**Kick-off memo: floor robot with tray and coin bank**

Our retail customers want a toy robot for children from six. It looks like a tracked vehicle with a head and arms, drives around a room, reacts to voices and claps, serves things on a tray and keeps the child's savings. We will assemble 100,000 a year on our own line, next to our other toys, so nothing may need hand fitting or adjustment. This is a low-priced toy: between two solutions that work, the cheaper one wins.

**What it must do**
- Drive at 0.15 m/s or more on smooth indoor floors and turn on the spot, by our existing 2.4 GHz remote or by sound.
- Record and replay speech, react to a touch on the head, and light up its face and ears.
- Carry 100 g on a tray that comes off. With the tray off, no open hole may be left.
- Take coins up to 26 mm across and 2.5 mm thick, notice each one, and hold 200 g of them under lock and key.
- Have arms, claws and a head that a child turns by hand and that stay put.

**Limits**
- Packed upright and fully assembled in a carton of 200 x 220 x 300 mm (width, depth, height).
- Mass 500 g without coins.
- A 3.7 V rechargeable supply, one hour of play, and a recharge within two hours from the 5 V micro-USB lead that we already pack.
- Stand on a 5 degree slope facing any way, with the bank full or the tray loaded.

**How it will be treated**
- Children block its drive while it runs, and push it along by hand.
- They lift it by a claw with the bank full.
- They pull and push at feet, ears and head: 70 N there must break nothing.
- Floors have hair and dust on them.
- EN 71 and EN 62115 apply. The battery may be reached only with a tool, and its cover's fasteners must stay with the cover.

Processes and suppliers are open.

**Design reasoning**

**What the loads come to**

I plan with 570 g for the robot, 240 g for a full bank and 100 g on the tray: 910 g, or 8.9 N. A 5 degree slope takes 8.9 x sin 5° x 15 mm / 2 = 6 mN m at each of two driven axles with 30 mm wheels. Starting at 0.8 m/s², as it does in reverse, adds 0.91 x 0.8 x 15 / 2 = 5.5 mN m. The hard cases come from hands: 70 N sideways at a foot, an ear or the head, and wheels held while the motors run.

**Tracks for the eye, wheels for the floor**

Running belts are the obvious choice. Turning on the spot, two belts 66 mm long on rubber (friction 0.8) resist with 0.8 x 8.9 x 66 / 4 = 117 N mm, which is 15 mN m at each drive, before any scrub across their width. Belts also pull in hair and fingers. I mould the track as part of the foot, with four ribs at each end, and hide wheels under the sole. Each foot has two tyred wheels on the rear axle and one smooth acetal idler in front. Only the idlers slide sideways in a turn. They carry about 3.7 N, so at a friction of 0.3 they resist with 3.7 x 0.3 x 66 = 73 N mm, half of it for each foot. The two tyres of a foot, 23 mm apart, also scrub against each other, with about 1.3 x 0.8 x 23 = 24 N mm. With the outer tyre 69 mm from the robot's middle, a turn takes (73 / 2 + 24) / 69 x 15 = 13 mN m at each drive. The sole clears the floor by 2.5 mm.

**48 to 1 inside a foot**

A 130-size brushed motor wound for 6 V turns at about 7,100 rpm on 3.7 V. With 30 mm wheels, 48 to 1 gives 148 rpm and 0.23 m/s unloaded. The carton's width lets the motors lie across the feet, parallel to the axles, so spur gears do everything. A worm would be shorter, but it locks when a child pushes the robot, and a clutch would then have to slip at every push.

The stages are 10:30, 10:40 and 10:40 teeth in module 0.5. Their centres add up to 35 mm, but motor and axle are 45 mm apart, because the wheels stand as far apart as the sole allows. A 44-tooth transfer gear bridges the gap without changing the ratio. The gears are moulded acetal, the middle three on 2 mm steel pins, in a closed ABS case that keeps hair out.

The motor gives about 1.1 mN m at stall, so the axle sees 1.1 x 48 x 0.9⁴ = 35 mN m. The output gear therefore drives its axle through six sloping face teeth under a spring. They slip either way at about 24 mN m: above the 14.5 for a loaded start on the slope with 3 of rolling drag, below stall.

**Coins in the head, and their price in balance**

A bank low in the body would be steadier. But the body holds the tray's tongue, cell, speaker and main board, and a 26 mm coin doesn't pass the neck's 24.6 mm bore. So the coins stay in the head. They drop through a slot of 30 x 3.2 mm, pass an infra-red sensor and land in a rear drawer. A flat key turns a cam down behind the drawer's keeper. The drawer is 46 mm wide and 34 deep inside, and 40 long on average: about 60 cm³.

The price is balance. With the drawer full, the centre of mass is about 18 mm ahead of the rear axle and 138 up, so the front lifts at atan(18/138) = 7.5 degrees. A sloping wall in the drawer keeps the coins about 10 mm ahead of that axle.

**Joints that a child turns**

An arm of 30 g with its middle 40 mm out needs 12 mN m to stay up. An acetal detent clicks over 24 waves in the torso's socket, at an estimated 70 mN m. A lug in a slot stops the arm 29 degrees below and 52 above level, before the claw meets leg or head. Wrists and neck turn on squeezed sponge washers, which need no adjustment. The neck stops 30 degrees to each side.

**Feet, ears and neck against 70 N**

70 N at the floor is 70 x 0.09 = 6.3 N m at the hip. On a flat joint of the same height, two of the four screws sit 12 mm from the edge that it tilts on, and would each see 6300 / 12 / 2 = 260 N, more than I will hang on 6 mm of thread in ABS. So a 22 x 15 mm key on the leg sits 8 mm deep in a ribbed socket, and the screws only keep it there. Each ear has three lugs behind the head's wall. Roof and head floor are 3 mm thick round the neck.

**How the shells part**

At this volume nearly every shape is an injection moulding; the large shells are ABS with walls mostly of 1.3 to 1.5 mm. The torso splits into left and right. Shoulder bearings and hip sockets then face along the mould's pull and need no slides; a front and back split would need one for each. Closing the halves also traps neck, flap and back panel without screws. Milky polystyrene carries the lights, and TPE makes the tyres. Axles are headed from steel wire in steps, so each pressed part stops at a shoulder.

**Tray and flap**

The tray's tongue slides 26 mm into the chest, where the tray's own weight tips a groove in the tongue up onto a bead. When it is out, a hinged flap drops over the slot. A torsion spring of 0.2 mm wire holds it shut. It sits on the flap's left pin, in a notch in the flap's corner, with one leg on the flap and one against the chest's wall.

**Supply, senses and wires**

One 0.4 Ah pouch cell sits behind a rear door with two tabs and two captive screws. The main board charges it at 0.4 A and carries controller, radio, speech memory, amplifier and motor bridges. A microphone sits in a silicone sleeve in the left flank, and a copper foil under the crown feels a touch. A ten-wire loom runs through the hollow neck, and a pair through each hip to its motor. Cell, motors, speaker, microphone, switch, gear pins and 57 screws are bought; 41 of the screws are the same 2.3 x 8.

**Assembly and service**

Gearboxes are closed first and laid into the feet. Legs and arms are screwed to the torso halves from inside. The head is wired while its halves lie side by side, then closed round neck and ears. The torso then closes with four screws from the right, and cell, door and tray follow. The cell comes out through its door; everything else in the body needs those four screws.

**Check against the brief**

- Carton: met. 169 of 200 wide, 258 of 300 high, and about 190 of 220 deep with the tray on and the head at its stop.
- Mass of 500 g: missed. Head 170, torso 120, arms 60, legs 210 and tray 12 make about 572 g. Thinner shells would cost strength against the 70 N, so I ask you: can 572 g plus the stronger neck stops below stand, or should the robot shrink?
- Speed: met by calculation. At 3 mN m of rolling drag, 0.23 x (1 - 3/35) = 0.21 m/s, against the 0.15 asked for.
- Turning on the spot: met by calculation, 16 of 24 mN m with 3 of rolling drag.
- 5 degree slope: with a full bank it tips at 7.5 degrees, or at about 6.5 with the arms raised and the tray off. But there is no brake, so whether the drag of motors and gears keeps it from rolling is to be tested. With 100 g on the tray and no coins it tips forward at about 16. Sideways it takes over 20 either way. The weak spot is a start uphill with a full bank: 0.8 m/s² would act like another 4.7 degrees and lift the front wheels. So the controller holds forward starts and stops in reverse to 0.2 m/s², or 1.2 degrees: 6.2 in all, and about a second to full speed. With the arms raised that leaves only 0.3 degrees, so this start is to be tested with them up.
- Tray load: met by calculation; 1 N at the cup's far edge, 65 mm out, is only 65 N mm on a tongue 24 wide and 7 deep. Its hollow section of about 50 mm³ then sees under 2 MPa, where ABS yields at some 40. Closed chest: met by calculation in any position. With the robot laid on its back, the flap's 1 g would open it with 0.05 N mm; the spring holds it shut with 0.2. With the tray in, the spring gives 0.42, and the flap presses square on the tongue with (0.42 + 0.05) / 9.6 = 0.05 N, 12.6 mm inside the chest. That is 0.6 N mm, against the 3 with which the tray's own 12 g, 26 mm out, tip its groove onto the bead. So the spring doesn't push the tray out.
- Coin size: met; 26 x 2.5 mm passes the slot of 30 x 3.2. 200 g of coins: to be tested; 60 cm³ at 4 g/cm³ is 240 g. Lock: the cam reaches 4.5 mm down behind the keeper; what pull on the drawer it bears is to be tested.
- 3.7 V supply: met, with one rechargeable lithium cell of 3.7 V. One hour: to be tested; it allows 0.4 A on average. Recharge: about an hour plus the taper, to be tested.
- Sound, speech, touch, lights, coin sensing and remote: to be tested.
- Poses that hold: to be tested. The claws turn fully only with the arm about 30 degrees above level.
- Blocked drive and pushing by hand: the clutch slips both ways and covers both; its setting is to be tested.
- Lifting by a claw: to be tested.
- 70 N: feet and ears to be tested. The head misses it: with the neck at its stop, I estimate that the torso yields from about 19 N at an ear. The neck's stops and the roof round them must bear 70 / 19 = 3.7 times as much; their thickness has to be worked out and tested, and adds mass. Pulling the head up and tilting it with 70 N are to be tested too.
- Hair and dust: the gears are closed in, but the axle bores have no seals; to be tested.
- EN 71 and EN 62115: to be tested. The door needs a screwdriver and keeps its screws.
- No hand fitting or adjustment: nothing is made adjustable; the press fits and the clutch are to be tested.
- Cost: not costed; parts, moulds and time on the line have to be priced before release.

The model that follows doesn't yet have the stronger neck stops, and they hold up its release. The mass waits for your answer.

design.py (build123d, millimetres) builds the pieces and their assembly, and ends with product, the parts list, where each made piece names the folder of its shop programs. Its other words: bodies: what moves as one, the first standing still; joins: how the copies of a body hold; joints: a tree, each at 0 in the pose drawn; after: joints that move first; flexible: thin and springy; stops: copies that meet at the end of a range; couples: gears, screws, belts and cables; followers: pushed along until they touch; rolls: how it runs on the floor; springs: their two ends; cables: drawn only; order: each copy with the way it comes from, and how far; show: about six seconds of the product at work; comes_out: pulls right out; along: threaded on before the wire is fixed; beside: lies by the product; bends: pressed aside as the other moves; carries: the load of its use; yearly: how many are made in a year; spec: the ratings, loads, sizes and flows of such a product; turn: leaves its place by turning; drives: what moves each axis; tools: tool points with their payload. Part 1 of 3:

FILE: design.py
"""Toy robot with serving tray and coin bank. It looks along -y; its left is +x."""
import functools
from math import acos, atan2, cos, degrees, hypot, radians, sin, sqrt, tan

from build123d import *


# Mouldings. Shells are drawn with their seam on z = 0 and are pulled along z.
WALL, MID = 1.5, 0.45  # MID: how far under the skin bosses and ribs end
DRAFT, RIB_DRAFT = 1, 0.6
RIB = 1.1  # at its tip
PLAY = 0.15  # between mouldings, a side
REVEAL, LIP_H, LIP_AT = 0.25, 1, 0.7  # the seam's shadow line, and the lip behind it

# Screw bosses for tapping screws of 2.3, and of 2 in the claws
SCREW, PILOT, CLEAR, BOSS_D = 2.3, 1.8, 2.6, 4.6
WELL_D, TUBE_D, WELL_FLOOR, SOCKET_H = 4.9, 7.2, 1.4, 1.2
SMALL_SCREW, SMALL_PILOT, SMALL_CLEAR, SMALL_BOSS_D, SMALL_WELL_D = 2, 1.55, 2.2, 4.2, 4.1

# Feet and legs: x along the foot, y up from the floor, z away from the seam
FOOT_X, FOOT_WALL = 57.5, 1.3
TRACK_R, HUB_X, HUB_Y, TRACK_HALF, TRACK_EDGE = 29.5, 28, 32, 23, 5
SOLE_X, SOLE_Y, SOLE_HALF, SOLE_LEAN = 47, 2.5, 17.3, 18
LEG_R, LEG_Y, LEG_LEAN, LEG_OUT, LEG_IN, LEG_EDGE = 20.5, 82.5, 25, 17.5, 22, 4
LEG_PANEL, LEG_PANEL_H = 5, 19.3
TREAD_ANGLES, TREAD_R, TREAD_SUNK, TREAD_OUT, TREAD_IN = (64, 35, 6, -26), 2.9, 1.4, 10, 7.5
HUB_R, HUB_TOP_R, HUB_H, HUB_CAP_R, HUB_CAP_H, HUB_WALL, HUB_LAND = 22.3, 16.5, 3.5, 6.3, 1.5, 1.1, 0.5
HUB_BLEND, BAR_Y, BAR_W, BAR_H = 8, 11, 8.5, 2.6
HUB_PEG_D, HUB_PEG_Y = 2.6, 11
BARREL_R, BARREL_END, BARREL_CAP_R = 14.6, 38, 5
STUD_R, STUD_H, FOOT_STUD, LEG_STUD = 1.9, 1.6, (9.3, 19.4), (19, 65.5)
WHEEL_GAP, SOLE_BUTT = 11.4, 7  # half the length of an opening in the sole; the lip begins above SOLE_BUTT
FOOT_SCREW, LEG_SCREW, FOOT_MEET = (50, 32), (12, 79), -9  # the tubes meet their bosses at FOOT_MEET
HIP_Y, HIP_W, HIP_H, HIP_CORNER, HIP_DEEP, HIP_FLOOR, HIP_WIRE_D = 90.5, 22, 15, 3, 8, 2, 6.5
LEG_RIB_X, LEG_RIB_Y, LEG_RIB_H, HIP_RIB_X, HIP_RIB_TOP = 10.5, 62, 11, 7, 112
LEAD_GRIP, LEAD_GRIP_D, LEAD_Z = (2.45, 73), 3, 9.5  # two posts pinch the motor's leads

# Wheel drive, in the foot's frame
MOTOR_Y, AXLE_X, WHEEL_R = 45.5, 33, 15  # the wheels stand as far apart as the sole allows
MODULE, PINION_TEETH, FIRST_TEETH, GEAR_TEETH, TRANSFER_TEETH, SHIFT, BACKLASH = 0.5, 10, 30, 40, 44, 0.3, 0.1
PINION_TIP, WHEEL_TIP = 0.9, 1.15  # addenda in modules: the contact ratio stays over 1 with the centres 0.15 too far apart
GEAR_W, STAGE_Z, STAGE_STEP, END_PLAY = 2.5, -5.8, 3, 0.2
SHAFT_D, RUN_PLAY, PRESS, PIN_L, PIN_POINT = 2, 0.15, 0.08, 16, 0.2
AXLE_L, AXLE_JOURNAL_D, AXLE_MIDDLE_D = 30, 2.6, 3.2  # its ends are SHAFT_D
CASE_R, CASE_HALF, CASE_WALL, CASE_PLATE, CASE_FLOOR, CRADLE_L = 12.3, 6.7, 1.1, 1.2, 7.5, 10
CASE_SCREW, CASE_POST, CASE_PIN_D, BEARING_D = (25.5, 32), (15.5, 39.5), 2.4, 6
DOG_R, DOG_TEETH, DOG_TOOTH, GEAR_HUB_D = 5.2, 6, (1.7, 0.5, 0.8), 5.2  # a face tooth: foot, tip, height
SPRING_D, SPRING_WIRE, SPRING_COILS, SPRING_FREE, COLLAR_T, COLLAR_L = 6.3, 0.45, 3, 9.3, 1.2, 3.6
WHEEL_Z, WHEEL_W, RIM_R, TYRE_W, TYRE_GROOVES = 8.35, 6.9, 12, 5.8, 24
MOTOR_D, MOTOR_FLATS, MOTOR_L, MOTOR_CAP, MOTOR_TAB, MOTOR_TAB_X, MOTOR_SHAFT, MOTOR_BOSS = 20.1, 15.1, 25, 5, 3, 6.6, 9, (6.1, 1.6)  # 130 size

# Torso: x rearward, y up from the floor, z away from the seam
TORSO_HALF, TORSO_EDGE, TORSO_CORNER, WAIST_HALF = 32.5, 5, 6, 31.3
TORSO_TOP, TORSO_BOTTOM, PACK_BOTTOM, PACK_X, TORSO_BACK = 156.5, 79, 76.5, 45, 73
CHEST = ((-19.5, TORSO_BOTTOM), (-29.8, 121), (-33.5, TORSO_TOP))  # an arc
WAIST_TOP = 140.5
SHOULDER, SOCKET_R, SOCKET_END = (7, 131.5), 20, 41
TORSO_SCREWS, TORSO_MEET = ((46.5, 148.5), (-15.5, 102.5), (40.5, 88.5), (-17, 148.5)), -16
TORSO_TIES = ((90,), (180,), (270,), (90, 180))
HIP_PAD, HIP_PAD_H = (-12, 24, 83.5, 101), 1
PACK_RIBS, PACK_RIB_Y, PACK_LATCH, PACK_RELIEF = (60, 63.5, 67), (98.5, 132), (45.5, 54, 104, 127), 0.7
PACK_SEAM, PACK_HINGES = 63, (107.5, 124)  # a line round the pack; the latch's two lugs
PACK_PLATE = ((PACK_SEAM, 151), (PACK_SEAM, 138), (57.5, 134.5), (57.5, 96.5), (PACK_SEAM, 92), (PACK_SEAM, 82), (69, 82), (69, 151))
SOCKET_BLEND, MARK_DEEP = 1.2, 0.3
MIC_AT, MIC_HOLE, VENTS = (36.5, 104), 1.5, ((32, 108.5), (29, 101))
MIC_D, MIC_H, MIC_SLEEVE_D, MIC_SLEEVE_FLOOR = 6, 2.7, 8, 1
PORT_X, PORT_HALF, SWITCH_X, SWITCH_HALF = (48.1, 57.1), 13.6, (50, 53.6), 10.5  # openings in the underside

# Tray and chest flap. The tray's origin is the middle of its rear top edge.
TRAY_W, TRAY_H, TRAY_CORNER, TRAY_CUP_R, TRAY_CUP_H = 68, 7, 8, 31, 1.5
TRAY_AT, TRAY_RISE, TRAY_EDGE = (-30.5, 124.2), 3, 0.6
TONGUE_W, TONGUE_L, TONGUE_GROOVE, TONGUE_LIFT, SLOT_HALF = 24.5, 26, 17, 0.3, 12.6
FLAP_AT, FLAP_OUT, FLAP_L, FLAP_PANEL, FLAP_HALF, FLAP_PIN_D, FLAP_SWING = (-27.3, 127.4), 3.3, 10.4, (2.8, 9.6), 14.5, 2.4, 77.5
FLAP_WEIGHT, ROOF_RIB_H = (11, 5.5), 7
FLAP_SPRING, FLAP_SPRING_LEGS = (3, 0.2, 2.4), ((75, 4.8), (40, 5.75))  # diameter, wire and length; where each leg leaves the coils, and its reach

# Back panel: x across, y up from the floor, z rearward from its flange
PANEL_X, PANEL_HALF, PANEL_Y, PANEL_FLANGE, PANEL_RIM = 71, 24.5, (85, 148.5), 1.5, 1.8
PANEL_RIB_Y = (105, 135)
BAY_HALF, BAY_Y, BAY_DEEP = 19.5, (90, 116.4), 11.6
CELL_L, CELL_W, CELL_T, CELL_BOARD, CELL_X = 28, 25, 8, 3, -5  # pouch cell 802525; its plug lies beside it
DOOR_HALF, DOOR_TOP, DOOR_SCREW, DOOR_SEAT, DOOR_RIB_H = 22.5, 117.4, (18.5, 122), -0.5, 2.8
DOOR_TAB, DOOR_TAB_X, DOOR_TAB_W = 1.7, 14, 10
CAPTIVE_L, CAPTIVE_THREAD, CAPTIVE_WAIST, CAPTIVE_HOLE = 12, 5, 1.65, 1.85  # the door's screws: their thread can't fall back through its holes
SPEAKER_Y, SPEAKER_D, SPEAKER_H, SPEAKER_OPEN = 133.3, 28, 5, 24
BOARD_T, MAIN_HALF, MAIN_Y, MAIN_Z = 1.0, 26, (78.9, 146), -16
MAIN_SCREWS = ((22.8, 93), (-22.8, 93), (20, 142), (-20, 142))
MOTOR_SOCKET, MIC_SOCKET, LOOM_SOCKET, SPEAKER_SOCKET = (20.5, 101.3), (20, 114), (0, 132), (-21, 133.5)  # on its front
CELL_SOCKET, SOCKET_TALL, CELL_SOCKET_TALL = (-13.7, 103.2), 4.25, 6.6  # on its back

# Power switch, on the main board's lower edge
SWITCH_AT, SWITCH_HOLES = (-7, 81.2), (0.9, 1.5)
SLIDE_SWITCH_L = 8.6  # body length along the travel
SLIDE_SWITCH_W = 4.4  # body width
SLIDE_SWITCH_H = 4.5  # body height, along the lever
SLIDE_SWITCH_TURN = 90  # 0: lever up from the board, 90: lever level with the board
SLIDE_SWITCH_MID = 2.2  # height of the body's middle above the board
SLIDE_SWITCH_LEVER = 4  # how far the lever stands out
SLIDE_SWITCH_LEVER_X = 2  # lever size along the travel
SLIDE_SWITCH_LEVER_Y = 1.5  # lever size across
SLIDE_SWITCH_TRAVEL = 2  # travel from one position to the next
SLIDE_SWITCH_WAYS = 2  # positions
SLIDE_SWITCH_PINS = [[-2, 0], [0, 0], [2, 0]]  # pins' places on the board, x and y
SLIDE_SWITCH_PEGS = [-4.1, 4.1]  # x of the frame's solder legs
SLIDE_SWITCH_PIN = 0.6  # pin width

# Arms: x from the shoulder to the claw, z away from the seam
ARM_X, ARM_DROP, ARM_RANGE = 55, 14, (-15, 66)
BALL_R, BALL_Z, DRUM_L = 19.5, 1.5, 13.8
KNOB_R, KNOB_SUNK, KNOB_ANGLE, KNOBS = 3.3, 1.9, 43, 6
PATCH_ANGLE, PATCH_R, PATCH_HALF, PATCH_LONG = 120, 20.4, 8.4, 13.5
LINK_HALF, LINK_HIGH, LINK_R, LINK_WALL = 8.6, 20, 16, 1.3
CUFF_X, WRIST_X, CUFF_BACK, CUFF_FRONT = 28.5, 54.5, (24.5, 24, 4), (27.5, 29, 8)  # width, height, corner
DOME_R, DOME_H, DOME_CONE, JAW_HALF, JAW_EDGE = 17.8, 13, 0.65, 6.3, 0.8
UPPER_JAW = ((57, 5), (57, 13), (65, 19.3), (76, 19), (82, 11.3), (79, 6), (70, 7.5))
LOWER_JAW = ((57, -5), (57, -13), (63, -21), (85, -21), (89.5, -16), (85, -9.7), (69, -8.5))
JAW_SCREWS, JAW_LINES, JAW_SEAT = ((68.5, 13.2), (73, -14.9)), ((73.5, 13), (79, -15)), 3.9
CORE_HALF, CORE_HIGH, CORE_END, STEM_R, STEM_HEAD, LINK_PEG = 7, 15.2, 53.3, 4.5, (57, 58.6, 6.8), (41, 4.5)
ARM_SCREW_X, ARM_MEET, JOURNAL_R, JOURNAL_L, DETENT_BOSS_L = 9.8, -2, 7, 5.9, 7.5
STOP_R, STOP_W, STOP_ARC = 15, 3, 30  # the shoulder's stop lug
CLICKS, CLICK_R, CLICK_D, NOSE_R, NOSE_D = 24, 23.6, 12, 17.1, 3  # detent
DETENT_HUB_R, DETENT_ARM, DETENT_ARC, DETENT_H, DETENT_PIN_X = 9.5, (15, 16.5), 75, 4, 4.2

# Each is open over WASHER_MOUTH degrees, and is pushed on from the side
WASHER, NECK_WASHER, WASHER_MOUTH, SQUEEZE = (9.2, 15.2, 2), (28.2, 35, 3), 70, 0.3

# Neck: x rearward, y up from the floor
NECK_Y, NECK_R, HEAD_TURN, NECK_SWING = 21.5, 16, 14, 30
NECK_BORE_R, NECK_JOURNAL_R, NECK_KEY_R, NECK_FLANGE_R, NECK_FLANGE_Y = 12.3, 14, 15.2, 17.5, (148.5, 151.3)
NECK_LUG_R, NECK_LUG_W, NECK_STOP, NECK_STOP_T, NECK_STOP_Y = 23, 8, 16, 2.2, (150.6, 153)
NECK_SEAT, ROOF_PAD, FLOOR_PAD = 3, (-4, 47), 22  # roof and head floor are this thick round the neck, for a hand's push on an ear
ROOF_GUSSETS, GUSSET_LEAN = ((15, 149.2), (21.5, 144.3), (28.5, 112)), 17  # place and foot; they leave the detent a way in

# Head: x across, y up from its middle, z away from the seam
HEAD_Z, HEAD_W, HEAD_H, HEAD_CORNER, HEAD_CROWN, HEAD_TAPER = 204, 83, 83, 18, 0.8, 1.2
FACE_Z, FACE_R, FACE_RIM = 39, 250, 1.6
BACK_Z, BACK_LEAN, BACK_EDGE, BACK_RIM, BACK_DRAFT = 49, 5, 13, 1.7, 0.7  # the last two: the rear shell's wall at its lip, and the draft inside
EYE, EYE_R, PUPIL_R = (20, 9), 13.2, 10.2
SMILE_Y, SMILE_R, SMILE_W, SMILE_ARC = -15, 9.7, 2.6, 140
BULKHEAD_Z, HEAD_SCREW, HEAD_MEET, FACE_SCREW = 20.5, ((30.2, 28), (28.5, -30)), -8, (19.5, 32)
HEAD_TIES = ((180, 6.4), (135, 3.5))  # from each screw's tube to the coins' room: direction and width
DIFFUSER_Z, SHEET, FACE_BOARD_Z, FACE_BOARD_SCREWS = 36, 1.3, 22.5, ((0, 23.5), (11.5, -32.5))
FACE_BOARD = ((15, 34.5), (15, 25), (36, 25), (36, -8), (15, -8), (15, -36))  # its right half
FACE_BOARD_RESTS = ((20, -4), (20, 20), (-20, -4), (-20, 20), (-11.5, -27))
LOOM_AT, EAR_PLUG, SENSOR_PLUG = (0, -32), (32, 8), (8, 30.5)  # sockets behind the face board; they stand out through the bulkhead
SIDE_WINDOW = ((24.1, -12), (39.6, -12), (39.6, 23), (27.5, 23), (27.5, 15.3), (24.1, 15.3))  # in the bulkhead
# Lamps are spaced about as far apart as they lie behind their window, so an eye varies by 1.1 to 1, the smile by 1.3 and an ear by 1.7
EYE_LAMPS, EAR_LAMPS, SMILE_LAMPS, SPOKES, SPOKE_SUNK = 6, 8, (210, 270, 330), (90, 210, 330), 3
EAR_Y, EAR_R, EAR_H, EAR_CROWN, RING_R, RING_IN, RING_BRIDGE = 5.5, 27.5, 7.8, 1.3, 21, 16, 2.8
FIN_ANGLE, FIN_L, FIN_R, FIN_ROOT, FIN_H = 41, 52, 14, 16, 3.8
SPIGOT_R, SPIGOT_KEY, EAR_BOARD_Z, EAR_SCREW_Y = 24, 26.8, -5, 9
EAR_LUGS, EAR_LUG_R, EAR_GROOVE, EAR_LUG_SEATS = ((-14, 14), (100, 130), (-130, -100)), 26.6, 2.5, ((18, 26), (-21, -17.5))  # angles from the fin; heights of the pads under them
FIN_SKIN, FIN_RIBS = 2.6, ((0, 48), (5, 44), (10, 39))  # each rib's place and end; they lie against the head
RING_Z, EAR_RIB_Z, EAR_RIB_T, EAR_CEILING, RING_YOKE_W = (3.7, 4.9), -0.9, 1.9, 5.2, 5  # the light ring's flange dips under the ear's rib

# Coin bank, in the head's frame
COIN_SLOT = (30, 3.2)
ROOM_HALF, ROOM_FLOOR, ROOM_DRAFT = 24.8, -26.6, 0.5  # the coins' room in the rear shell, at the seam
CHUTE_Z, CHUTE_FLARE, CHUTE_TAPER, CHUTE_ROOF, CHUTE_SCREW, CHUTE_TAB = 0.3, 0.3, 2.2, 18, (19.5, 24), (-11.7, 15)
GUIDE_X, GUIDE_Y = 6, 34.5  # two ribs behind the slot; a coin is free once it is below them
SENSOR_Y, SENSOR_WINDOW, COIN_BOARD_Z, COIN_BOARD, COIN_SOCKET = 35, 5, 3.8, (23, 19.3, 38), (10, 27)
FOIL, FOIL_Z, FOIL_CORNER = (20, 14, 0.1), 12, 2
DRAWER_HALF, DRAWER_Y, DRAWER_WALL, KEEPER_Z, SLOPE_Z = 24, (-26, 9), 1.1, 35.3, 8
LOCK_Y, LOCK_FACE, LOCK_HEAD, LOCK_D, LOCK_STUB = 20.5, 52.6, (15.5, 1.5), 8.8, (6.4, 4.4, 1.5)
CAM_Z, CAM_L, CAM_W, CAM_TAIL, CAM_STOP = 38.4, 16, 8, 11, (12, 9)
KEY_BLADE, KEY_BOW, KEY_T, KEY_DEEP, KEY_AT = (6.5, 16), (21, 22), 2.8, 7, (20, 28)


# ---------------------------------------------------------------- sketches and features that recur

def polar(r, angle, about=(0, 0)):
    return about[0] + r * cos(radians(angle)), about[1] + r * sin(radians(angle))


def both(x, *rest):
    return [(x, *rest), (-x, *rest)]


def disc(r, at=(0, 0)):
    with BuildSketch() as sketch:
        with Locations(at):
            Circle(r)
    return sketch.face()


def block(x0, x1, y0, y1, r=0):
    with BuildSketch() as sketch:
        with Locations(((x0 + x1) / 2, (y0 + y1) / 2)):
            Rectangle(abs(x1 - x0), abs(y1 - y0))
        if r:
            fillet(sketch.vertices(), r)
    return sketch.face()


def outline(points, r=0):
    with BuildSketch() as sketch:
        with BuildLine():
            Polyline(*points, close=True)
        make_face()
        if r:
            fillet(sketch.vertices(), r)
    return sketch.face()


def shrunk(face, by):
    return Face(face.outer_wire().offset_2d(-by, kind=Kind.INTERSECTION)) if by else face


def drafted(face, z0, z1, edge=0, draft=DRAFT):
    """The face at z0, raised or sunk to z1. It narrows by the draft on the way, and its far edge may be rounded."""
    face = face if face.normal_at().Z > 0 else -face
    solid = Solid.extrude_taper(face, (0, 0, abs(z1 - z0)), draft) if draft else Solid.extrude(face, (0, 0, abs(z1 - z0)))
    if edge > 0.2:
        solid = solid.fillet(edge, max(solid.faces(), key=lambda f: abs(f.center().Z)).edges())
    return Pos(0, 0, z0) * (solid if (z1 > z0) == (solid.center().Z > 0) else solid.mirror(Plane.XY))


def post(at, d, root, tip, draft=RIB_DRAFT):
    """A boss, pin or cored hole along z, of diameter d at its tip."""
    plane = Plane((*at, root), z_dir=(0, 0, 1 if tip > root else -1))
    if not draft:
        return Solid.make_cylinder(d / 2, abs(tip - root), plane)
    return Solid.make_cone(d / 2 + abs(tip - root) * tan(radians(draft)), d / 2, abs(tip - root), plane)


def rib(x0, x1, y0, y1, root, tip, draft=RIB_DRAFT):
    """A rib or cored slot along z, with these sizes at its tip."""
    grow = abs(tip - root) * tan(radians(draft))
    return drafted(block(min(x0, x1) - grow, max(x0, x1) + grow, min(y0, y1) - grow, max(y0, y1) + grow), root, tip, draft=draft)


def turned(points, at=(0, 0)):
    """A half section of (radius, z), revolved about z."""
    with BuildPart() as body:
        with BuildSketch(Plane.XZ):
            add(outline(points))
        revolve(axis=Axis.Z)
    return Pos(*at) * body.solid()


def bore(at, d, z0, z1):
    return post(at, d, z0, z1, draft=0)


def sector(r0, r1, a0, a1, about=(0, 0)):
    with BuildSketch() as sketch:
        with BuildLine():
            for r in (r0, r1):
                ThreePointArc(*(polar(r, a, about) for a in (a0, (a0 + a1) / 2, a1)))
            for a in (a0, a1):
                Line(polar(r0, a, about), polar(r1, a, about))
        make_face()
    return sketch.face()


def below(z):
    return Solid.make_box(400, 400, 100, Plane((-200, -100, z - 100)))


def above(z):
    return below(z + 100)


def pilot(at, mouth, floor, d=PILOT):
    """The cored hole of a screw boss, with its lead-in."""
    step, end = 0.3 if floor > mouth else -0.3, d / 2 - abs(floor - mouth) * tan(radians(RIB_DRAFT))
    return turned([(0, mouth - step), (d / 2 + 0.3, mouth - step), (d / 2 + 0.3, mouth), (d / 2, mouth + step), (end, floor), (0, floor)], at)


def seat_of(meet):
    """Where the head of a screw bears in a tube that ends at z = meet."""
    return meet + SOCKET_H + WELL_FLOOR


def well(at, meet, top):
    return post(at, WELL_D, top, seat_of(meet))


def well_end(at, meet):
    """The screw's hole in a tube's floor, and the socket that centres the other half's boss."""
    r = BOSS_D / 2 + 0.08
    return turned([(0, meet), (r + 0.3, meet), (r, meet + 0.4), (r, meet + SOCKET_H), (CLEAR / 2, meet + SOCKET_H), (CLEAR / 2, seat_of(meet)), (0, seat_of(meet))], at)


def lip(section, wall=WALL):
    """The inner half of the rim, which enters the other shell."""
    return Solid.extrude((section(LIP_AT + 0.05) - section(wall)).face(), (0, 0, -LIP_H))


def rebate(section):
    return drafted(section(LIP_AT - 0.03).face(), -1, LIP_H + 0.05, draft=0) - drafted(section(WALL + 0.3).face(), -1, LIP_H + 1, draft=0)


def shadow_line(section):
    return drafted(section(-3).face(), -1, REVEAL, draft=0) - drafted(section(LIP_AT + 0.05).face(), -1, 1, draft=0)


# ---------------------------------------------------------------- the skin: each body, or with an inset the room in it

def track_face():
    with BuildSketch() as sketch:
        with Locations((0, HUB_Y)):
            SlotCenterToCenter(2 * HUB_X, 2 * TRACK_R)
    return sketch.face()


def leg_face():
    x, y = polar(LEG_R, LEG_LEAN, (0, LEG_Y))
    foot = x + (y - MOTOR_Y) * tan(radians(LEG_LEAN))
    with BuildSketch() as sketch:
        with BuildLine():
            Polyline((-x, y), (-foot, MOTOR_Y), (foot, MOTOR_Y), (x, y))
            ThreePointArc((x, y), (0, LEG_Y + LEG_R), (-x, y))
        make_face()
        fillet(sketch.vertices().group_by(Axis.Y)[0], 7)
    return sketch.face()


def sole_face():
    top = SOLE_X + 16 * tan(radians(SOLE_LEAN))
    return outline([(-SOLE_X, SOLE_Y), (SOLE_X, SOLE_Y), (top, SOLE_Y + 16), (-top, SOLE_Y + 16)])


def foot_section(inset):
    return shrunk(track_face(), inset) + shrunk(sole_face(), inset) + shrunk(leg_face(), inset)


def hub(at, base, inset=0):
    """A false wheel hub: a flat cone with a blended top, which stands on z = base."""
    slope, low = (HUB_R - HUB_TOP_R) / HUB_H, base - 2
    shift = inset * hypot(1, slope)
    foot = HUB_R - shift + slope * inset
    cone = turned([(0, low), (foot, low), (foot, base - inset), (HUB_TOP_R - shift + slope * inset, base + HUB_H - inset), (0, base + HUB_H - inset)], at)
    return cone.fillet(HUB_BLEND - inset, cone.faces().sort_by(Axis.Z)[-1].edges())


def hub_bar(y, base, inset=0):
    with BuildPart() as bar:
        with BuildSketch(Plane.YZ):
            with Locations((y, base - inset)):
                Ellipse(BAR_W / 2 - inset / 2, BAR_H)
        extrude(amount=HUB_X - HUB_TOP_R + 2, both=True)
    return bar.solid()


@functools.cache
def foot_body(inner, inset=0):
    with BuildPart() as body:
        add(drafted(shrunk(track_face(), inset), 0, TRACK_HALF - inset, TRACK_EDGE - inset))
        add(drafted(shrunk(sole_face(), inset), 0, SOLE_HALF - inset))
        add(drafted(shrunk(leg_face(), inset), 0, (LEG_IN if inner else LEG_OUT) - inset, (TRACK_EDGE if inner else LEG_EDGE) - inset))
        if inner:
            for at in both(HUB_X, HUB_Y):
                add(hub(at, TRACK_HALF, inset))
                add(drafted(disc(HUB_CAP_R - inset, at), TRACK_HALF, TRACK_HALF + HUB_H + HUB_CAP_H - inset, 0.6 - inset))
            add(hub_bar(HUB_Y - BAR_Y, TRACK_HALF, inset))
            add(drafted(disc(BARREL_R - inset + 0.3, (0, MOTOR_Y)), 18, BARREL_END - inset, 2 - inset))
            add(drafted(disc(BARREL_CAP_R - inset, (0, MOTOR_Y)), BARREL_END - 3, BARREL_END + HUB_CAP_H - inset, 0.6 - inset))
        else:
            add(drafted(shrunk(leg_face(), LEG_PANEL + inset), LEG_OUT - 3, LEG_PANEL_H - inset, 0.8 - inset))
            for at in both(HUB_X, HUB_Y):
                add(drafted(disc(HUB_CAP_R - inset, at), TRACK_HALF - 2, TRACK_HALF + HUB_H + 0.7 - inset, 0.5 - inset))
    return body.part


def treads(length):
    """The ribs of the false track."""
    places = [at for angle in TREAD_ANGLES for at in both(*polar(TRACK_R - TREAD_SUNK, angle, (HUB_X, HUB_Y)))]
    return [drafted(disc(TREAD_R, at), 0, length, TREAD_R - 0.5) for at in places]


def hub_cover_body(inset=0):
    with BuildPart() as body:
        add([hub(at, HUB_LAND, inset) for at in both(HUB_X, 0)])
        if not inset:
            add([hub_bar(y, 0) for y in (-BAR_Y, BAR_Y)])
        split(bisect_by=Plane.XY)
    return body.part


def torso_face():
    with BuildSketch() as sketch:
        with BuildLine():
            ThreePointArc(*CHEST)
            Polyline(CHEST[2], (TORSO_BACK, TORSO_TOP), (TORSO_BACK, PACK_BOTTOM), (PACK_X, PACK_BOTTOM), CHEST[0])
        make_face()
        fillet([v for v in sketch.vertices() if v.X != PACK_X], TORSO_CORNER)
        fillet([v for v in sketch.vertices() if abs(v.X - PACK_X) < 0.01], 100)
    return sketch.face()


def torso_section(inset):
    return shrunk(torso_face(), inset)


def waist_face():
    """The part of the flank that is set back round the hip."""
    with BuildSketch() as sketch:
        with BuildLine():
            ThreePointArc((SHOULDER[0] + 19, WAIST_TOP), (PACK_X - 4, 115), (PACK_X, 70))
            Polyline((PACK_X, 70), (-45, 70), (-45, WAIST_TOP), (SHOULDER[0] + 19, WAIST_TOP))
        make_face()
    return sketch.face()


@functools.cache
def torso_body(inset=0):
    with BuildPart() as body:
        add(drafted(shrunk(torso_face(), inset), 0, TORSO_HALF - inset, TORSO_EDGE - inset))
        add(drafted(shrunk(waist_face(), -inset - 1), TORSO_HALF + 0.5 - inset, WAIST_HALF - inset, draft=20), mode=Mode.SUBTRACT)
        add(drafted(disc(SOCKET_R - inset + 0.2, SHOULDER), 28, SOCKET_END - inset, 0.6 - inset))
    return body.part


def shoulder_cap_body(inset=0):
    with BuildPart() as body:
        with BuildSketch(Plane.XZ):
            with BuildLine():
                r = BALL_R - inset
                ThreePointArc((r, BALL_Z), polar(r, 45, (0, BALL_Z)), (0, BALL_Z + r))
                Polyline((0, BALL_Z + r), (0, 0), (r + 0.03, 0), (r, BALL_Z))
            make_face()
        revolve(axis=Axis.Z)
    return body.part


def shoulder_knobs():
    r, z = polar(BALL_R - KNOB_SUNK, KNOB_ANGLE, (0, BALL_Z))
    return [Rot(0, 0, 360 * k / KNOBS) * Pos(r, 0, z) * Rot(0, 90 - KNOB_ANGLE, 0) * Solid.make_sphere(KNOB_R) for k in range(KNOBS)]


def shoulder_drum_body(inset=0):
    return drafted(disc(BALL_R - inset), 0, DRUM_L - inset, 0.6 - inset)


def patch_prism(angle, grow=0):
    """The outline of a shoulder pad, as a prism along its radius."""
    with BuildPart() as prism:
        with BuildSketch(Plane.YZ.offset(8)):
            RectangleRounded(2 * (PATCH_LONG + grow), 2 * (PATCH_HALF + grow), PATCH_HALF + grow - 1.5)
        extrude(amount=16)
    return Rot(0, 0, angle) * prism.solid()


def patch_ring(inset=0):
    r = PATCH_R - inset
    with BuildPart() as ring:
        with BuildSketch(Plane.XZ):
            with BuildLine():
                ThreePointArc((r, 0), (r - 0.4, 5), (r - 1.4, 10))
                Polyline((r - 1.4, 10), (0, 10), (0, 0), (r, 0))
            make_face()
        revolve(axis=Axis.Z)
    return ring.solid()


def cuff_body(inset=0, z0=0, z1=WRIST_X - CUFF_X):
    """The forearm, along z from its back."""
    with BuildPart() as body:
        for z in (z0, z1):
            w, h, r = (a + (b - a) * z / (WRIST_X - CUFF_X) for a, b in zip(CUFF_BACK, CUFF_FRONT))
            with BuildSketch(Plane.XY.offset(z)):
                RectangleRounded(w - 2 * inset, h - 2 * inset, r - inset)
        loft(ruled=True)
    return body.part


@functools.cache
def claw_body(inset=0):
    back, tip = WRIST_X + inset, WRIST_X + DOME_H - inset
    with BuildPart() as body:
        with BuildSketch():
            with Locations((WRIST_X + 1, 0)):
                Ellipse(tip - WRIST_X - 1, DOME_R - inset)
            add(outline([(back - DOME_CONE, 0), (tip + 1, 0), (tip + 1, DOME_R + 1), (back - DOME_CONE + 1, DOME_R + 1)]), mode=Mode.INTERSECT)
        revolve(axis=Axis.X, revolution_arc=180)
        for jaw in (UPPER_JAW, LOWER_JAW):
            add(drafted(shrunk(outline(jaw), inset), 0, JAW_HALF - inset, JAW_EDGE - inset, 2))
    return body.part


def head_face(inset=0):
    """The head's section at the seam."""
    x, y = HEAD_W / 2 - inset, HEAD_H / 2 - inset
    with BuildSketch() as sketch:
        with BuildLine():
            for s in (1, -1):
                ThreePointArc((-x, s * (y - HEAD_CROWN)), (0, s * y), (x, s * (y - HEAD_CROWN)))
                Line((s * x, HEAD_CROWN - y), (s * x, y - HEAD_CROWN))
        make_face()
        fillet(sketch.vertices(), HEAD_CORNER - inset)
    return sketch.face()


def face_curve(inset=0):
    """All that lies behind the face's convex surface."""
    return Solid.make_cylinder(FACE_R - inset, 200, Plane((-100, 0, FACE_Z - FACE_R), x_dir=(0, 0, -1), z_dir=(1, 0, 0)))


def head_flare(inset, z0, z1, draft=HEAD_TAPER):
    """The front shell's tube, which widens towards the face."""
    return drafted(head_face(inset - z1 * tan(radians(HEAD_TAPER))), z1, z0, draft=draft)


def back_plane(inset=0):
    return Plane((0, 0, BACK_Z), x_dir=(1, 0, 0), z_dir=(0, -sin(radians(BACK_LEAN)), cos(radians(BACK_LEAN)))).offset(-inset)


@functools.cache
def head_rear_body(inset=0, rim=0):
    """With a rim, the inset is so much at the seam, and the room narrows less than the skin."""
    with BuildPart() as body:
        add(drafted(head_face(rim or inset), 0, BACK_Z + 10, draft=BACK_DRAFT if rim else HEAD_TAPER))
        split(bisect_by=back_plane(inset), keep=Keep.BOTTOM)
        fillet(body.faces().sort_by(Axis.Z)[-1].edges(), BACK_EDGE - inset)
    return body.part


def smile_face(grow=0):
    with BuildSketch() as sketch:
        SlotArc(Edge.make_circle(SMILE_R, Plane((0, SMILE_Y, 0)), 270 - SMILE_ARC / 2, 270 + SMILE_ARC / 2), SMILE_W + 2 * grow)
    return sketch.face()


def fin_face():
    lean = degrees(acos((FIN_ROOT - FIN_R) / FIN_L))
    a, b = polar(FIN_ROOT, lean), polar(FIN_R, lean, (FIN_L, 0))
    with BuildSketch() as sketch:
        with BuildLine():
            Polyline((b[0], -b[1]), (a[0], -a[1]), a, b)
            ThreePointArc(b, (FIN_L + FIN_R, 0), (b[0], -b[1]))
        make_face()
    return sketch.face()


def ear_disc(inset=0):
    with BuildPart() as body:
        with BuildSketch(Plane.XZ):
            with BuildLine():
                r, step, top = EAR_R - inset, RING_R + 1.6 - inset / 2, EAR_H - inset
                ThreePointArc((r, 0), (r - 1.1, 3.2 - inset / 2), (step + 0.5, 5.2 - inset))
                Line((step + 0.5, 5.2 - inset), (step, top - EAR_CROWN))
                RadiusArc((step, top - EAR_CROWN), (0, top), -(step ** 2 + EAR_CROWN ** 2) / (2 * EAR_CROWN))
                Polyline((0, top), (0, 0), (r, 0))
            make_face()
        revolve(axis=Axis.Z)
    return body.solid()


@functools.cache
def ear_body(inset=0):
    with BuildPart() as body:
        add(ear_disc(inset))
        add(drafted(shrunk(fin_face(), inset), 0, FIN_H - inset, 1.4 - inset, draft=3))
    return body.part


def tray_face():
    x, t = TRAY_W / 2, TONGUE_W / 2
    with BuildSketch() as sketch:
        add(outline([(-x, -TRAY_W), (x, -TRAY_W), (x, 0), (t, 0), (t, TONGUE_L), (-t, TONGUE_L), (-t, 0), (-x, 0)]))
        fillet([v for v in sketch.vertices() if abs(v.X) > t + 1], TRAY_CORNER)
        fillet([v for v in sketch.vertices() if v.Y > 1], 3)
    return sketch.face()


def tray_body(inset=0):
    with BuildPart() as body:
        add(drafted(shrunk(tray_face(), inset), -TRAY_H, -inset, TRAY_EDGE - inset))
        add(drafted(disc(TRAY_CUP_R + 0.6 + inset * 0.7, (0, -TRAY_W / 2)), 1 - inset, -TRAY_CUP_H - inset, draft=30), mode=Mode.SUBTRACT)
    return body.part


# ---------------------------------------------------------------- where the links stand

def frame(origin, x_dir, z_dir):
    return Plane(origin, x_dir=x_dir, z_dir=z_dir).location


FLIP = Rot(0, 180, 0)
UPRIGHT = Rot(-90, 0, 0)  # takes z to y
FEET = [frame((s * FOOT_X, 0, 0), (0, s, 0), (s, 0, 0)) for s in (1, -1)]  # left, right; z outward
FLANKS = [frame((0, 0, 0), (0, s, 0), (s, 0, 0)) for s in (1, -1)]
ARM_WAY = (0, -cos(radians(ARM_DROP)), -sin(radians(ARM_DROP)))
ARMS = [frame((s * ARM_X, *SHOULDER), ARM_WAY, (s, 0, 0)) for s in (1, -1)]
INWARD = Rot(180, 0, 0)
NECK = Pos(0, NECK_Y, 0) * Rot(0, 0, HEAD_TURN)
FRONT = NECK * frame((0, 0, HEAD_Z), (1, 0, 0), (0, -1, 0))
REAR = FRONT * FLIP
EARS = [FRONT * Pos(s * HEAD_W / 2, EAR_Y, 0) * Rot(0, s * (90 + HEAD_TAPER), 0) * Rot(0, 0, 90 - s * (90 - FIN_ANGLE)) for s in (1, -1)]
TRAY = Pos(0, *TRAY_AT) * Rot(-TRAY_RISE, 0, 0)
TRAY_IN_FLANK = Pos(*TRAY_AT) * Rot(0, 0, -TRAY_RISE)
PANEL = frame((0, PANEL_X, 0), (-1, 0, 0), (0, 1, 0))
MAIN = PANEL * Pos(0, 0, MAIN_Z) * FLIP
DRAWER = REAR * Rot(-90, 0, 0)
LOCK = REAR * Pos(0, LOCK_Y)


# ---------------------------------------------------------------- feet

FOOT_SCREWS = both(*FOOT_SCREW) + both(*LEG_SCREW)
HUB_PEGS = [(x, y) for x in (HUB_X, -HUB_X) for y in (HUB_PEG_Y, -HUB_PEG_Y)]
CASE_FACE = CASE_HALF + CASE_PLATE
HIP_SEAT = WAIST_HALF + HIP_PAD_H - HIP_DEEP  # the socket's floor, from the torso's seam
HIP_SCREWS = [at for s in (1, -1) for at in both(HIP_W / 2 - HIP_CORNER, HIP_Y + s * (HIP_H / 2 - HIP_CORNER))]


def hip_taper(grow, root, tip):
    """The hip's key or its socket, along z. It has the key's section at the tip, grown by so much."""
    grow += abs(tip - root) * tan(radians(RIB_DRAFT))
    return drafted(block(-HIP_W / 2 - grow, HIP_W / 2 + grow, HIP_Y - HIP_H / 2 - grow, HIP_Y + HIP_H / 2 + grow, HIP_CORNER + grow), root, tip, draft=RIB_DRAFT)


def hip_hollow():
    """The room in the key, which is cored from its end."""
    hollow = block(WALL - HIP_W / 2, HIP_W / 2 - WALL, HIP_Y - HIP_H / 2 + WALL, HIP_Y + HIP_H / 2 - WALL, HIP_CORNER - WALL)
    return drafted(hollow, FOOT_X - HIP_SEAT + 0.1, LEG_IN, draft=RIB_DRAFT)


def wheel_openings(front=SOLE_HALF - WALL - PLAY):
    """In the sole, behind (+x) and in front."""
    return [drafted(block(x - WHEEL_GAP, x + WHEEL_GAP, -6, SOLE_Y + 3), -LIP_H - 1, deep) for x, deep in ((AXLE_X, SOLE_HALF - WALL - PLAY), (-AXLE_X, front))]


def outer_openings():
    """The one idler of a foot runs on its inner side, so the front opening clears only the gear case."""
    return wheel_openings(CASE_FACE + 2 * PLAY)


def sole_strip(play=0):
    """Along the sole the shells butt, without a lip."""
    return drafted(block(-2 * SOLE_X, 2 * SOLE_X, 0, SOLE_BUTT + play), -2, 2, draft=0)


def foot_wells():
    return [well(at, FOOT_MEET, TRACK_HALF + HUB_H + 1) for at in FOOT_SCREWS]


def foot_outer(mirrored):
    room = foot_body(False, FOOT_WALL)
    with BuildPart() as shell:
        add([post(at, BOSS_D, TRACK_HALF + 1, -FOOT_MEET - SOCKET_H) for at in FOOT_SCREWS])
        add([post(at, BOSS_D + 0.2, TRACK_HALF + 1, CASE_FACE) for at in both(*CASE_POST)])  # they hold the gear case
        add(foot_body(False, MID), mode=Mode.INTERSECT)
        add(foot_body(False).fuse(*treads(TREAD_OUT)) - room)
        for x, y, z in both(FOOT_STUD[0], HUB_Y + FOOT_STUD[1], TRACK_HALF) + both(FOOT_STUD[0], HUB_Y - FOOT_STUD[1], TRACK_HALF) + both(*LEG_STUD, LEG_PANEL_H):
            add(drafted(disc(STUD_R, (x, y)), z - 0.5, z + STUD_H, 0.5))
        add([pilot(at, -FOOT_MEET - SOCKET_H, top - WALL) for screw, top in ((FOOT_SCREW, TRACK_HALF), (LEG_SCREW, LEG_PANEL_H)) for at in both(*screw)], mode=Mode.SUBTRACT)
        add([pilot(at, CASE_FACE, TRACK_HALF - WALL, CASE_PIN_D + 0.15) for at in both(*CASE_POST)], mode=Mode.SUBTRACT)
        add([bore((x, HUB_Y + y), HUB_PEG_D + 0.1, TRACK_HALF - 2, TRACK_HALF + 1) for x, y in HUB_PEGS], mode=Mode.SUBTRACT)
        add(rebate(foot_section) - sole_strip(), mode=Mode.SUBTRACT)
        add(outer_openings(), mode=Mode.SUBTRACT)
        if mirrored:
            mirror(about=Plane.YZ, mode=Mode.REPLACE)
    return shell.part


def make_left_foot_outer():
    return foot_outer(False)


def make_right_foot_outer():
    return foot_outer(True)


def make_foot_inner():
    room, hip_end, cross_y = foot_body(True, FOOT_WALL), FOOT_X - HIP_SEAT, HIP_Y - HIP_H / 2 - RIB / 2
    key = hip_taper(0, LEG_IN - 2, hip_end)
    key = key.chamfer(0.5, None, key.edges().group_by(Axis.Z)[-1])
    with BuildPart() as shell:
        add([post(at, TUBE_D, TRACK_HALF + HUB_H, FOOT_MEET) for at in FOOT_SCREWS])
        add([post(at, BOSS_D + 0.2, TRACK_HALF + HUB_H, CASE_FACE) for at in both(*CASE_POST)])
        add([rib(-3, 3, y - 0.6, y + 0.6, BARREL_END, CASE_FACE + MOTOR_L + 0.25) for y in (MOTOR_Y - 5.5, MOTOR_Y + 5.5)])  # behind the motor
        add([rib(x - RIB / 2, x + RIB / 2, LEG_RIB_Y, LEG_Y + LEG_R, LEG_IN, LEG_IN - LEG_RIB_H) for x in (LEG_RIB_X, -LEG_RIB_X)])  # behind the hip's key
        add(rib(-TRACK_R, TRACK_R, cross_y - RIB / 2, cross_y + RIB / 2, LEG_IN, LEG_IN - LEG_RIB_H))
        add([post(at, LEAD_GRIP_D, LEG_IN - 1, LEAD_Z - 2) for at in both(*LEAD_GRIP)])
        add(foot_body(True, MID) + below(0), mode=Mode.INTERSECT)
        add(foot_body(True).fuse(*treads(TREAD_IN)) - room)
        add(key - room - hip_hollow())
        add([post(at, BOSS_D + 0.2, LEG_IN - 1, hip_end) for at in HIP_SCREWS])
        add([pilot(at, hip_end, LEG_IN + 2) for at in HIP_SCREWS], mode=Mode.SUBTRACT)
        add(bore((0, HIP_Y), HIP_WIRE_D, LEG_IN - 2, LEG_IN + 1), mode=Mode.SUBTRACT)
        add(foot_wells(), mode=Mode.SUBTRACT)
        add([well_end(at, FOOT_MEET) for at in FOOT_SCREWS], mode=Mode.SUBTRACT)
        add([pilot(at, CASE_FACE, TRACK_HALF + 1, CASE_PIN_D + 0.15) for at in both(*CASE_POST)], mode=Mode.SUBTRACT)
        add(shadow_line(foot_section), mode=Mode.SUBTRACT)
        add(lip(foot_section, FOOT_WALL) - sole_strip(2 * PLAY))
        add(wheel_openings(), mode=Mode.SUBTRACT)
    return shell.part


def make_hub_cover():
    with BuildPart() as cover:
        add(hub_cover_body())
        add(hub_cover_body(HUB_WALL), mode=Mode.SUBTRACT)
        add([post(at, HUB_PEG_D - 0.05, HUB_H, -2.5) for at in HUB_PEGS])
        add([bore(at, 2 * HUB_CAP_R + 0.1, 0, 5) for at in both(HUB_X, 0)], mode=Mode.SUBTRACT)
    return cover.part


# ---------------------------------------------------------------- wheel drive

def centres(*teeth):
    return MODULE * sum(teeth) / 2 + BACKLASH


FIRST_AT = (0, MOTOR_Y - centres(PINION_TEETH, FIRST_TEETH))
SECOND_AT = (0, FIRST_AT[1] - centres(PINION_TEETH, GEAR_TEETH))
AXLE_AT = (AXLE_X, WHEEL_R)
MESHES = ((PINION_TEETH, FIRST_TEETH), (PINION_TEETH, GEAR_TEETH), (PINION_TEETH, TRANSFER_TEETH), (TRANSFER_TEETH, GEAR_TEETH))
RUN_D, PRESS_D = SHAFT_D + RUN_PLAY, SHAFT_D - PRESS
FIRST_Z, SECOND_Z, THIRD_Z = (STAGE_Z + k * STAGE_STEP for k in range(3))


def bearing_of(a, b):
    return degrees(atan2(b[1] - a[1], b[0] - a[0]))


def transfer_place():
    """The transfer gear meshes with both the second pinion and the output gear."""
    near, far, span = centres(PINION_TEETH, TRANSFER_TEETH), centres(TRANSFER_TEETH, GEAR_TEETH), hypot(AXLE_X, SECOND_AT[1] - WHEEL_R)
    return polar(near, bearing_of(SECOND_AT, AXLE_AT) + degrees(acos((near ** 2 + span ** 2 - far ** 2) / (2 * near * span))), SECOND_AT)


TRANSFER_AT = transfer_place()
PIN_PLACES = [FIRST_AT, SECOND_AT, *both(*TRANSFER_AT)]  # one case serves both feet


def gear_train(side):
    """Place and turn of pinion, first, second, transfer and output gear in the left (1) or right (-1) foot."""
    places = [(side * x, y) for x, y in ((0, MOTOR_Y), FIRST_AT, SECOND_AT, TRANSFER_AT, AXLE_AT)]
    turns = [0]
    for a, b, (driver, driven) in zip(places, places[1:], MESHES):
        line = bearing_of(a, b)
        turns.append(line + 180 + 180 / driven - (turns[-1] - line) * driver / driven)
    return [Pos(*at) * Rot(0, 0, turn) for at, turn in zip(places, turns)]


def teeth(count, shift, addendum, z0, z1):
    """A spur gear with 20 degree involute teeth."""
    pitch, pressure = MODULE * count / 2, radians(20)
    base, root = pitch * cos(pressure), pitch + MODULE * (shift - 1.25)
    tip = pitch + MODULE * (shift + addendum)
    start = max(base, root)

    def half(r):
        roll = acos(min(base / r, 1))
        return 90 / count + degrees((2 * shift * tan(pressure) - 0.04) / count + tan(pressure) - pressure - tan(roll) + roll)

    with BuildSketch() as sketch:
        with BuildLine():
            for k in range(count):
                a, following = 360 * k / count, 360 * (k + 1) / count
                for s in (-1, 1):
                    ThreePointArc(*(polar(r, a + s * half(r)) for r in (start, (start + tip) / 2, tip)))
                    if start > root:
                        Line(polar(root, a + s * half(start)), polar(start, a + s * half(start)))
                Line(polar(tip, a - half(tip)), polar(tip, a + half(tip)))
                Line(polar(root, a + half(start)), polar(root, following - half(start)))
        make_face()
    return drafted(sketch.face(), z0, z1, draft=0)


def shaft_bore(d, z0, z1, at=(0, 0)):
    return turned([(0, z0), (d / 2 + 0.15, z0), (d / 2, z0 + 0.3), (d / 2, z1 - 0.3), (d / 2 + 0.15, z1), (0, z1)], at)

def make_pinion():
    """It is pressed on after the motor is in its case, until the step in its bore meets the shaft's end."""
    z0, z1, step = FIRST_Z - END_PLAY, SECOND_Z + 0.5, MOTOR_SHAFT - CASE_FACE
    with BuildPart() as gear:
        add(teeth(PINION_TEETH, SHIFT, PINION_TIP, z0, z1))
        add(post((0, 0), 2 * SHAFT_D - 0.2, z1, step + 1))
        add(turned([(0, z0), (PRESS_D / 2 + 0.15, z0), (PRESS_D / 2, z0 + 0.3), (PRESS_D / 2, step), (0.6, step), (0.6, step + 1), (0, step + 1)]), mode=Mode.SUBTRACT)
    return gear.part


def compound_gear(count, z0):
    z1 = z0 + STAGE_STEP + GEAR_W + 0.3
    with BuildPart() as gear:
        add(teeth(count, -SHIFT, WHEEL_TIP, z0, z0 + GEAR_W))
        add(teeth(PINION_TEETH, SHIFT, PINION_TIP, z0 + GEAR_W, z1))
        add(shaft_bore(RUN_D, z0, z1), mode=Mode.SUBTRACT)
    return gear.part


def make_first_gear():
    return compound_gear(FIRST_TEETH, FIRST_Z)


def make_second_gear():
    return compound_gear(GEAR_TEETH, SECOND_Z)


def make_transfer_gear():
    with BuildPart() as gear:
        add(teeth(TRANSFER_TEETH, -SHIFT, WHEEL_TIP, THIRD_Z, THIRD_Z + GEAR_W))
        add(shaft_bore(RUN_D, THIRD_Z, THIRD_Z + GEAR_W), mode=Mode.SUBTRACT)
    return gear.part


def face_teeth(r0, r1, play=0):
    """The clutch's teeth: both flanks slope, so it slips either way at 24 mN m, before the motor stalls at 35."""
    foot, tip, high = DOG_TOOTH
    z = THIRD_Z + GEAR_W
    with BuildPart() as tooth:
        with BuildSketch(Plane.YZ.offset(r0)):
            add(outline([(-foot / 2 - play, z), (foot / 2 + play, z), (tip / 2 + play, z + high + play), (-tip / 2 - play, z + high + play)]))
        extrude(amount=r1 - r0, dir=(1, 0, 0))
    return [Rot(0, 0, 360 * k / DOG_TEETH) * tooth.solid() for k in range(DOG_TEETH)]


def make_output_gear():
    with BuildPart() as gear:
        add(teeth(GEAR_TEETH, SHIFT, 1, THIRD_Z, THIRD_Z + GEAR_W))
        add(post((0, 0), GEAR_HUB_D, THIRD_Z, THIRD_Z - 2))
        add(face_teeth(DOG_R - 2.4, DOG_R - 0.3))
        add(shaft_bore(AXLE_MIDDLE_D + RUN_PLAY, THIRD_Z - 2, THIRD_Z + GEAR_W), mode=Mode.SUBTRACT)
    return gear.part


def dog_grooves():
    return face_teeth(DOG_R - 2.6, DOG_R + 1, 0.02)


def make_clutch_dog():
    z0, z1 = THIRD_Z + GEAR_W, CASE_HALF - END_PLAY
    with BuildPart() as dog:
        add(drafted(disc(DOG_R), z0, z0 + 2.2))
        add(post((0, 0), GEAR_HUB_D, z0 + 2, z1))
        add(dog_grooves(), mode=Mode.SUBTRACT)
        add(shaft_bore(AXLE_JOURNAL_D - PRESS, z0, z1), mode=Mode.SUBTRACT)
    return dog.part


COLLAR_Z = END_PLAY - CASE_HALF
SPRING_L = THIRD_Z - COLLAR_Z - COLLAR_T


def make_spring_collar():
    with BuildPart() as collar:
        add(drafted(disc(SPRING_D / 2 + 0.7), COLLAR_Z, COLLAR_Z + COLLAR_T))
        add(post((0, 0), GEAR_HUB_D, COLLAR_Z + 1, COLLAR_Z + COLLAR_L))
        add(shaft_bore(AXLE_JOURNAL_D - PRESS, COLLAR_Z, COLLAR_Z + COLLAR_L), mode=Mode.SUBTRACT)
    return collar.part


def make_clutch_spring():
    # 0.7 N/mm, 2.6 N as fitted and 3.2 N on the teeth's tips; its coils are drawn as a tube
    with BuildPart() as spring:
        with BuildSketch():
            Circle(SPRING_D / 2)
            Circle(SPRING_D / 2 - SPRING_WIRE, mode=Mode.SUBTRACT)
        extrude(amount=SPRING_L)
    return spring.part


def make_axle():
    """Each wheel, the dog and the collar is pressed against a shoulder. The knurls under them stand 0.15 over their step's diameter,
    and so 0.35 or more under every bore that must pass them; they are drawn smooth"""
    with BuildPart() as axle:
        add(bore((0, 0), SHAFT_D, -AXLE_L / 2, AXLE_L / 2))
        chamfer(axle.edges().filter_by(GeomType.CIRCLE), PIN_POINT)
        add(bore((0, 0), AXLE_JOURNAL_D, -WHEEL_Z, WHEEL_Z))
        add(bore((0, 0), AXLE_MIDDLE_D, COLLAR_Z + COLLAR_L, THIRD_Z + GEAR_W))  # the output gear runs here
    return axle.part


def make_gear_pin():
    with BuildPart() as pin:
        add(bore((0, 0), SHAFT_D, 0, PIN_L))
        chamfer(pin.edges().filter_by(GeomType.CIRCLE), PIN_POINT)
    return pin.part


def wheel(rim, web_z, hole):
    """Hub, web and rim, dished from both sides of the web."""
    z0, z1, hub_r, inner = WHEEL_Z, WHEEL_Z + WHEEL_W, BOSS_D / 2, min(r for r, _ in rim) - 1.3
    with BuildPart() as body:
        add(turned([(0, z0), (hub_r, z0), (hub_r + 0.1, web_z), (inner - 0.1, web_z), (inner, rim[0][1]), *rim, (inner, z1), (inner - 0.1, web_z + WALL), (hub_r + 0.1, web_z + WALL), (hub_r, z1), (0, z1)]))
        add(shaft_bore(hole, z0, z1), mode=Mode.SUBTRACT)
    return body.part


TYRE_Z = WHEEL_Z + 0.15
WEB_Z = WHEEL_Z + (WHEEL_W - WALL) / 2


def make_drive_wheel():
    top = TYRE_Z + TYRE_W
    return wheel([(RIM_R - 0.3, TYRE_Z), (RIM_R - 0.02, TYRE_Z + 0.5), (RIM_R + 0.03, top), (RIM_R + 1, top), (RIM_R + 1, WHEEL_Z + WHEEL_W)], WEB_Z, SHAFT_D - 0.03)


def make_idler_wheel():
    return wheel([(WHEEL_R - 0.4, TYRE_Z), (WHEEL_R - 0.06, TYRE_Z + 0.6), (WHEEL_R, WEB_Z + WALL / 2), (WHEEL_R - 0.06, WHEEL_Z + WHEEL_W - 0.6), (WHEEL_R - 0.4, WHEEL_Z + WHEEL_W)], WEB_Z, PRESS_D)


def make_tyre():
    with BuildPart() as tyre:
        with BuildSketch(Plane.XY.offset(TYRE_Z)):
            Circle(WHEEL_R)
            Circle(RIM_R - 0.3, mode=Mode.SUBTRACT)  # stretched on
            with PolarLocations(WHEEL_R, TYRE_GROOVES, start_angle=180 / TYRE_GROOVES):
                Circle(0.7, mode=Mode.SUBTRACT)
        extrude(amount=TYRE_W)
    return tyre.part


def case_face(inset=0):
    with BuildSketch() as sketch:
        add(outline([(-AXLE_X, WHEEL_R), AXLE_AT, (0, MOTOR_Y)]))
        offset(amount=CASE_R)
        add(outline([(-AXLE_X + 3.25, SOLE_Y - 1), (AXLE_X - 3.25, SOLE_Y - 1), (AXLE_X - 10.75, CASE_FLOOR), (-AXLE_X + 10.75, CASE_FLOOR)]), mode=Mode.SUBTRACT)
    return shrunk(sketch.face(), inset)


def motor_face(grow=0):
    with BuildSketch() as sketch:
        Circle(MOTOR_D / 2 + grow)
        Rectangle(2 * MOTOR_D, MOTOR_FLATS + 2 * grow, mode=Mode.INTERSECT)
    return sketch.face()


def case_pins():
    return [turned([(0, CASE_HALF + 1), (CASE_PIN_D / 2, CASE_HALF + 1), (CASE_PIN_D / 2, CASE_FACE + 2.5), (CASE_PIN_D / 2 - 0.3, CASE_FACE + 3), (0, CASE_FACE + 3)], at) for at in both(*CASE_POST)]


def pin_seats(tips):
    """Bosses that end beside each gear, with a pip outside, and their blind bores."""
    floor = PIN_L / 2 + 0.1
    bosses = [post(at, 3.9, CASE_HALF + 1, tip) for at, tip in zip(PIN_PLACES, tips)] + [post(at, 4.3, CASE_HALF + 1, CASE_FACE + 1.2) for at in PIN_PLACES]
    return bosses, [pilot(at, tip, floor, SHAFT_D + 0.02 + 2 * (floor - tip) * tan(radians(RIB_DRAFT))) for at, tip in zip(PIN_PLACES, tips)]


def axle_bearings():
    """Bosses that end beside the wheels' hubs, and their bores."""
    end = WHEEL_Z - PLAY
    return [post(at, BEARING_D, CASE_HALF + 1, end) for at in both(*AXLE_AT)], [shaft_bore(AXLE_JOURNAL_D + RUN_PLAY, CASE_HALF, end, at) for at in both(*AXLE_AT)]


def make_gear_case():
    bosses, bores = pin_seats([END_PLAY - z for z in (FIRST_Z, SECOND_Z, THIRD_Z, THIRD_Z)])
    bearings, journals = axle_bearings()
    cradle_end = CASE_FACE + CRADLE_L
    with BuildPart() as case:
        add(drafted(case_face(), -CASE_HALF, CASE_FACE, draft=RIB_DRAFT))
        add(drafted(case_face(CASE_WALL), -CASE_HALF, CASE_HALF, draft=RIB_DRAFT), mode=Mode.SUBTRACT)
        add(Pos(0, MOTOR_Y) * (drafted(motor_face(1.5), CASE_HALF + 1, cradle_end, draft=RIB_DRAFT) - drafted(motor_face(0.15), cradle_end, CASE_FACE, draft=RIB_DRAFT)))
        add(bosses + bearings + case_pins())
        add([post(at, BOSS_D, CASE_HALF + 1, -CASE_HALF) for at in both(*CASE_SCREW)])
        add(bores + [pilot(at, -CASE_HALF, CASE_HALF) for at in both(*CASE_SCREW)], mode=Mode.SUBTRACT)
        add(shaft_bore(MOTOR_BOSS[0] + 0.15, CASE_HALF, CASE_FACE, (0, MOTOR_Y)), mode=Mode.SUBTRACT)
        add(journals, mode=Mode.SUBTRACT)
    return case.part


def make_gear_cover():
    bosses, bores = pin_seats([z + GEAR_W + END_PLAY for z in (SECOND_Z + 0.3, THIRD_Z + 0.3, THIRD_Z, THIRD_Z)])
    bearings, journals = axle_bearings()
    with BuildPart() as cover:
        add(drafted(case_face(), CASE_HALF, CASE_FACE))
        add(drafted(case_face(CASE_WALL + 0.1), CASE_HALF, CASE_HALF - 1.2) - drafted(case_face(CASE_WALL + 0.1 + RIB), CASE_HALF, CASE_HALF - 2, draft=0))  # spigot
        add(bosses + bearings + case_pins())
        add(bores + [bore(at, CLEAR, CASE_HALF, CASE_FACE) for at in both(*CASE_SCREW)], mode=Mode.SUBTRACT)
        add(journals, mode=Mode.SUBTRACT)
    return cover.part


def make_motor():
    with BuildPart() as motor:
        add(drafted(motor_face(), MOTOR_CAP - MOTOR_L, 0, 0.9, draft=0))
        add(drafted(motor_face(-0.5), -MOTOR_L, MOTOR_CAP - MOTOR_L, draft=0))  # end cap
        add(bore((0, 0), MOTOR_BOSS[0], -MOTOR_L - MOTOR_TAB / 2, MOTOR_BOSS[1]))
        add([rib(x - 0.2, x + 0.2, -1, 1, -MOTOR_L, -MOTOR_L - MOTOR_TAB, 0) for x in (MOTOR_TAB_X, -MOTOR_TAB_X)])  # terminals
        add(bore((0, 0), SHAFT_D + 0.04, -2.6, 3), mode=Mode.SUBTRACT)
    return motor.part
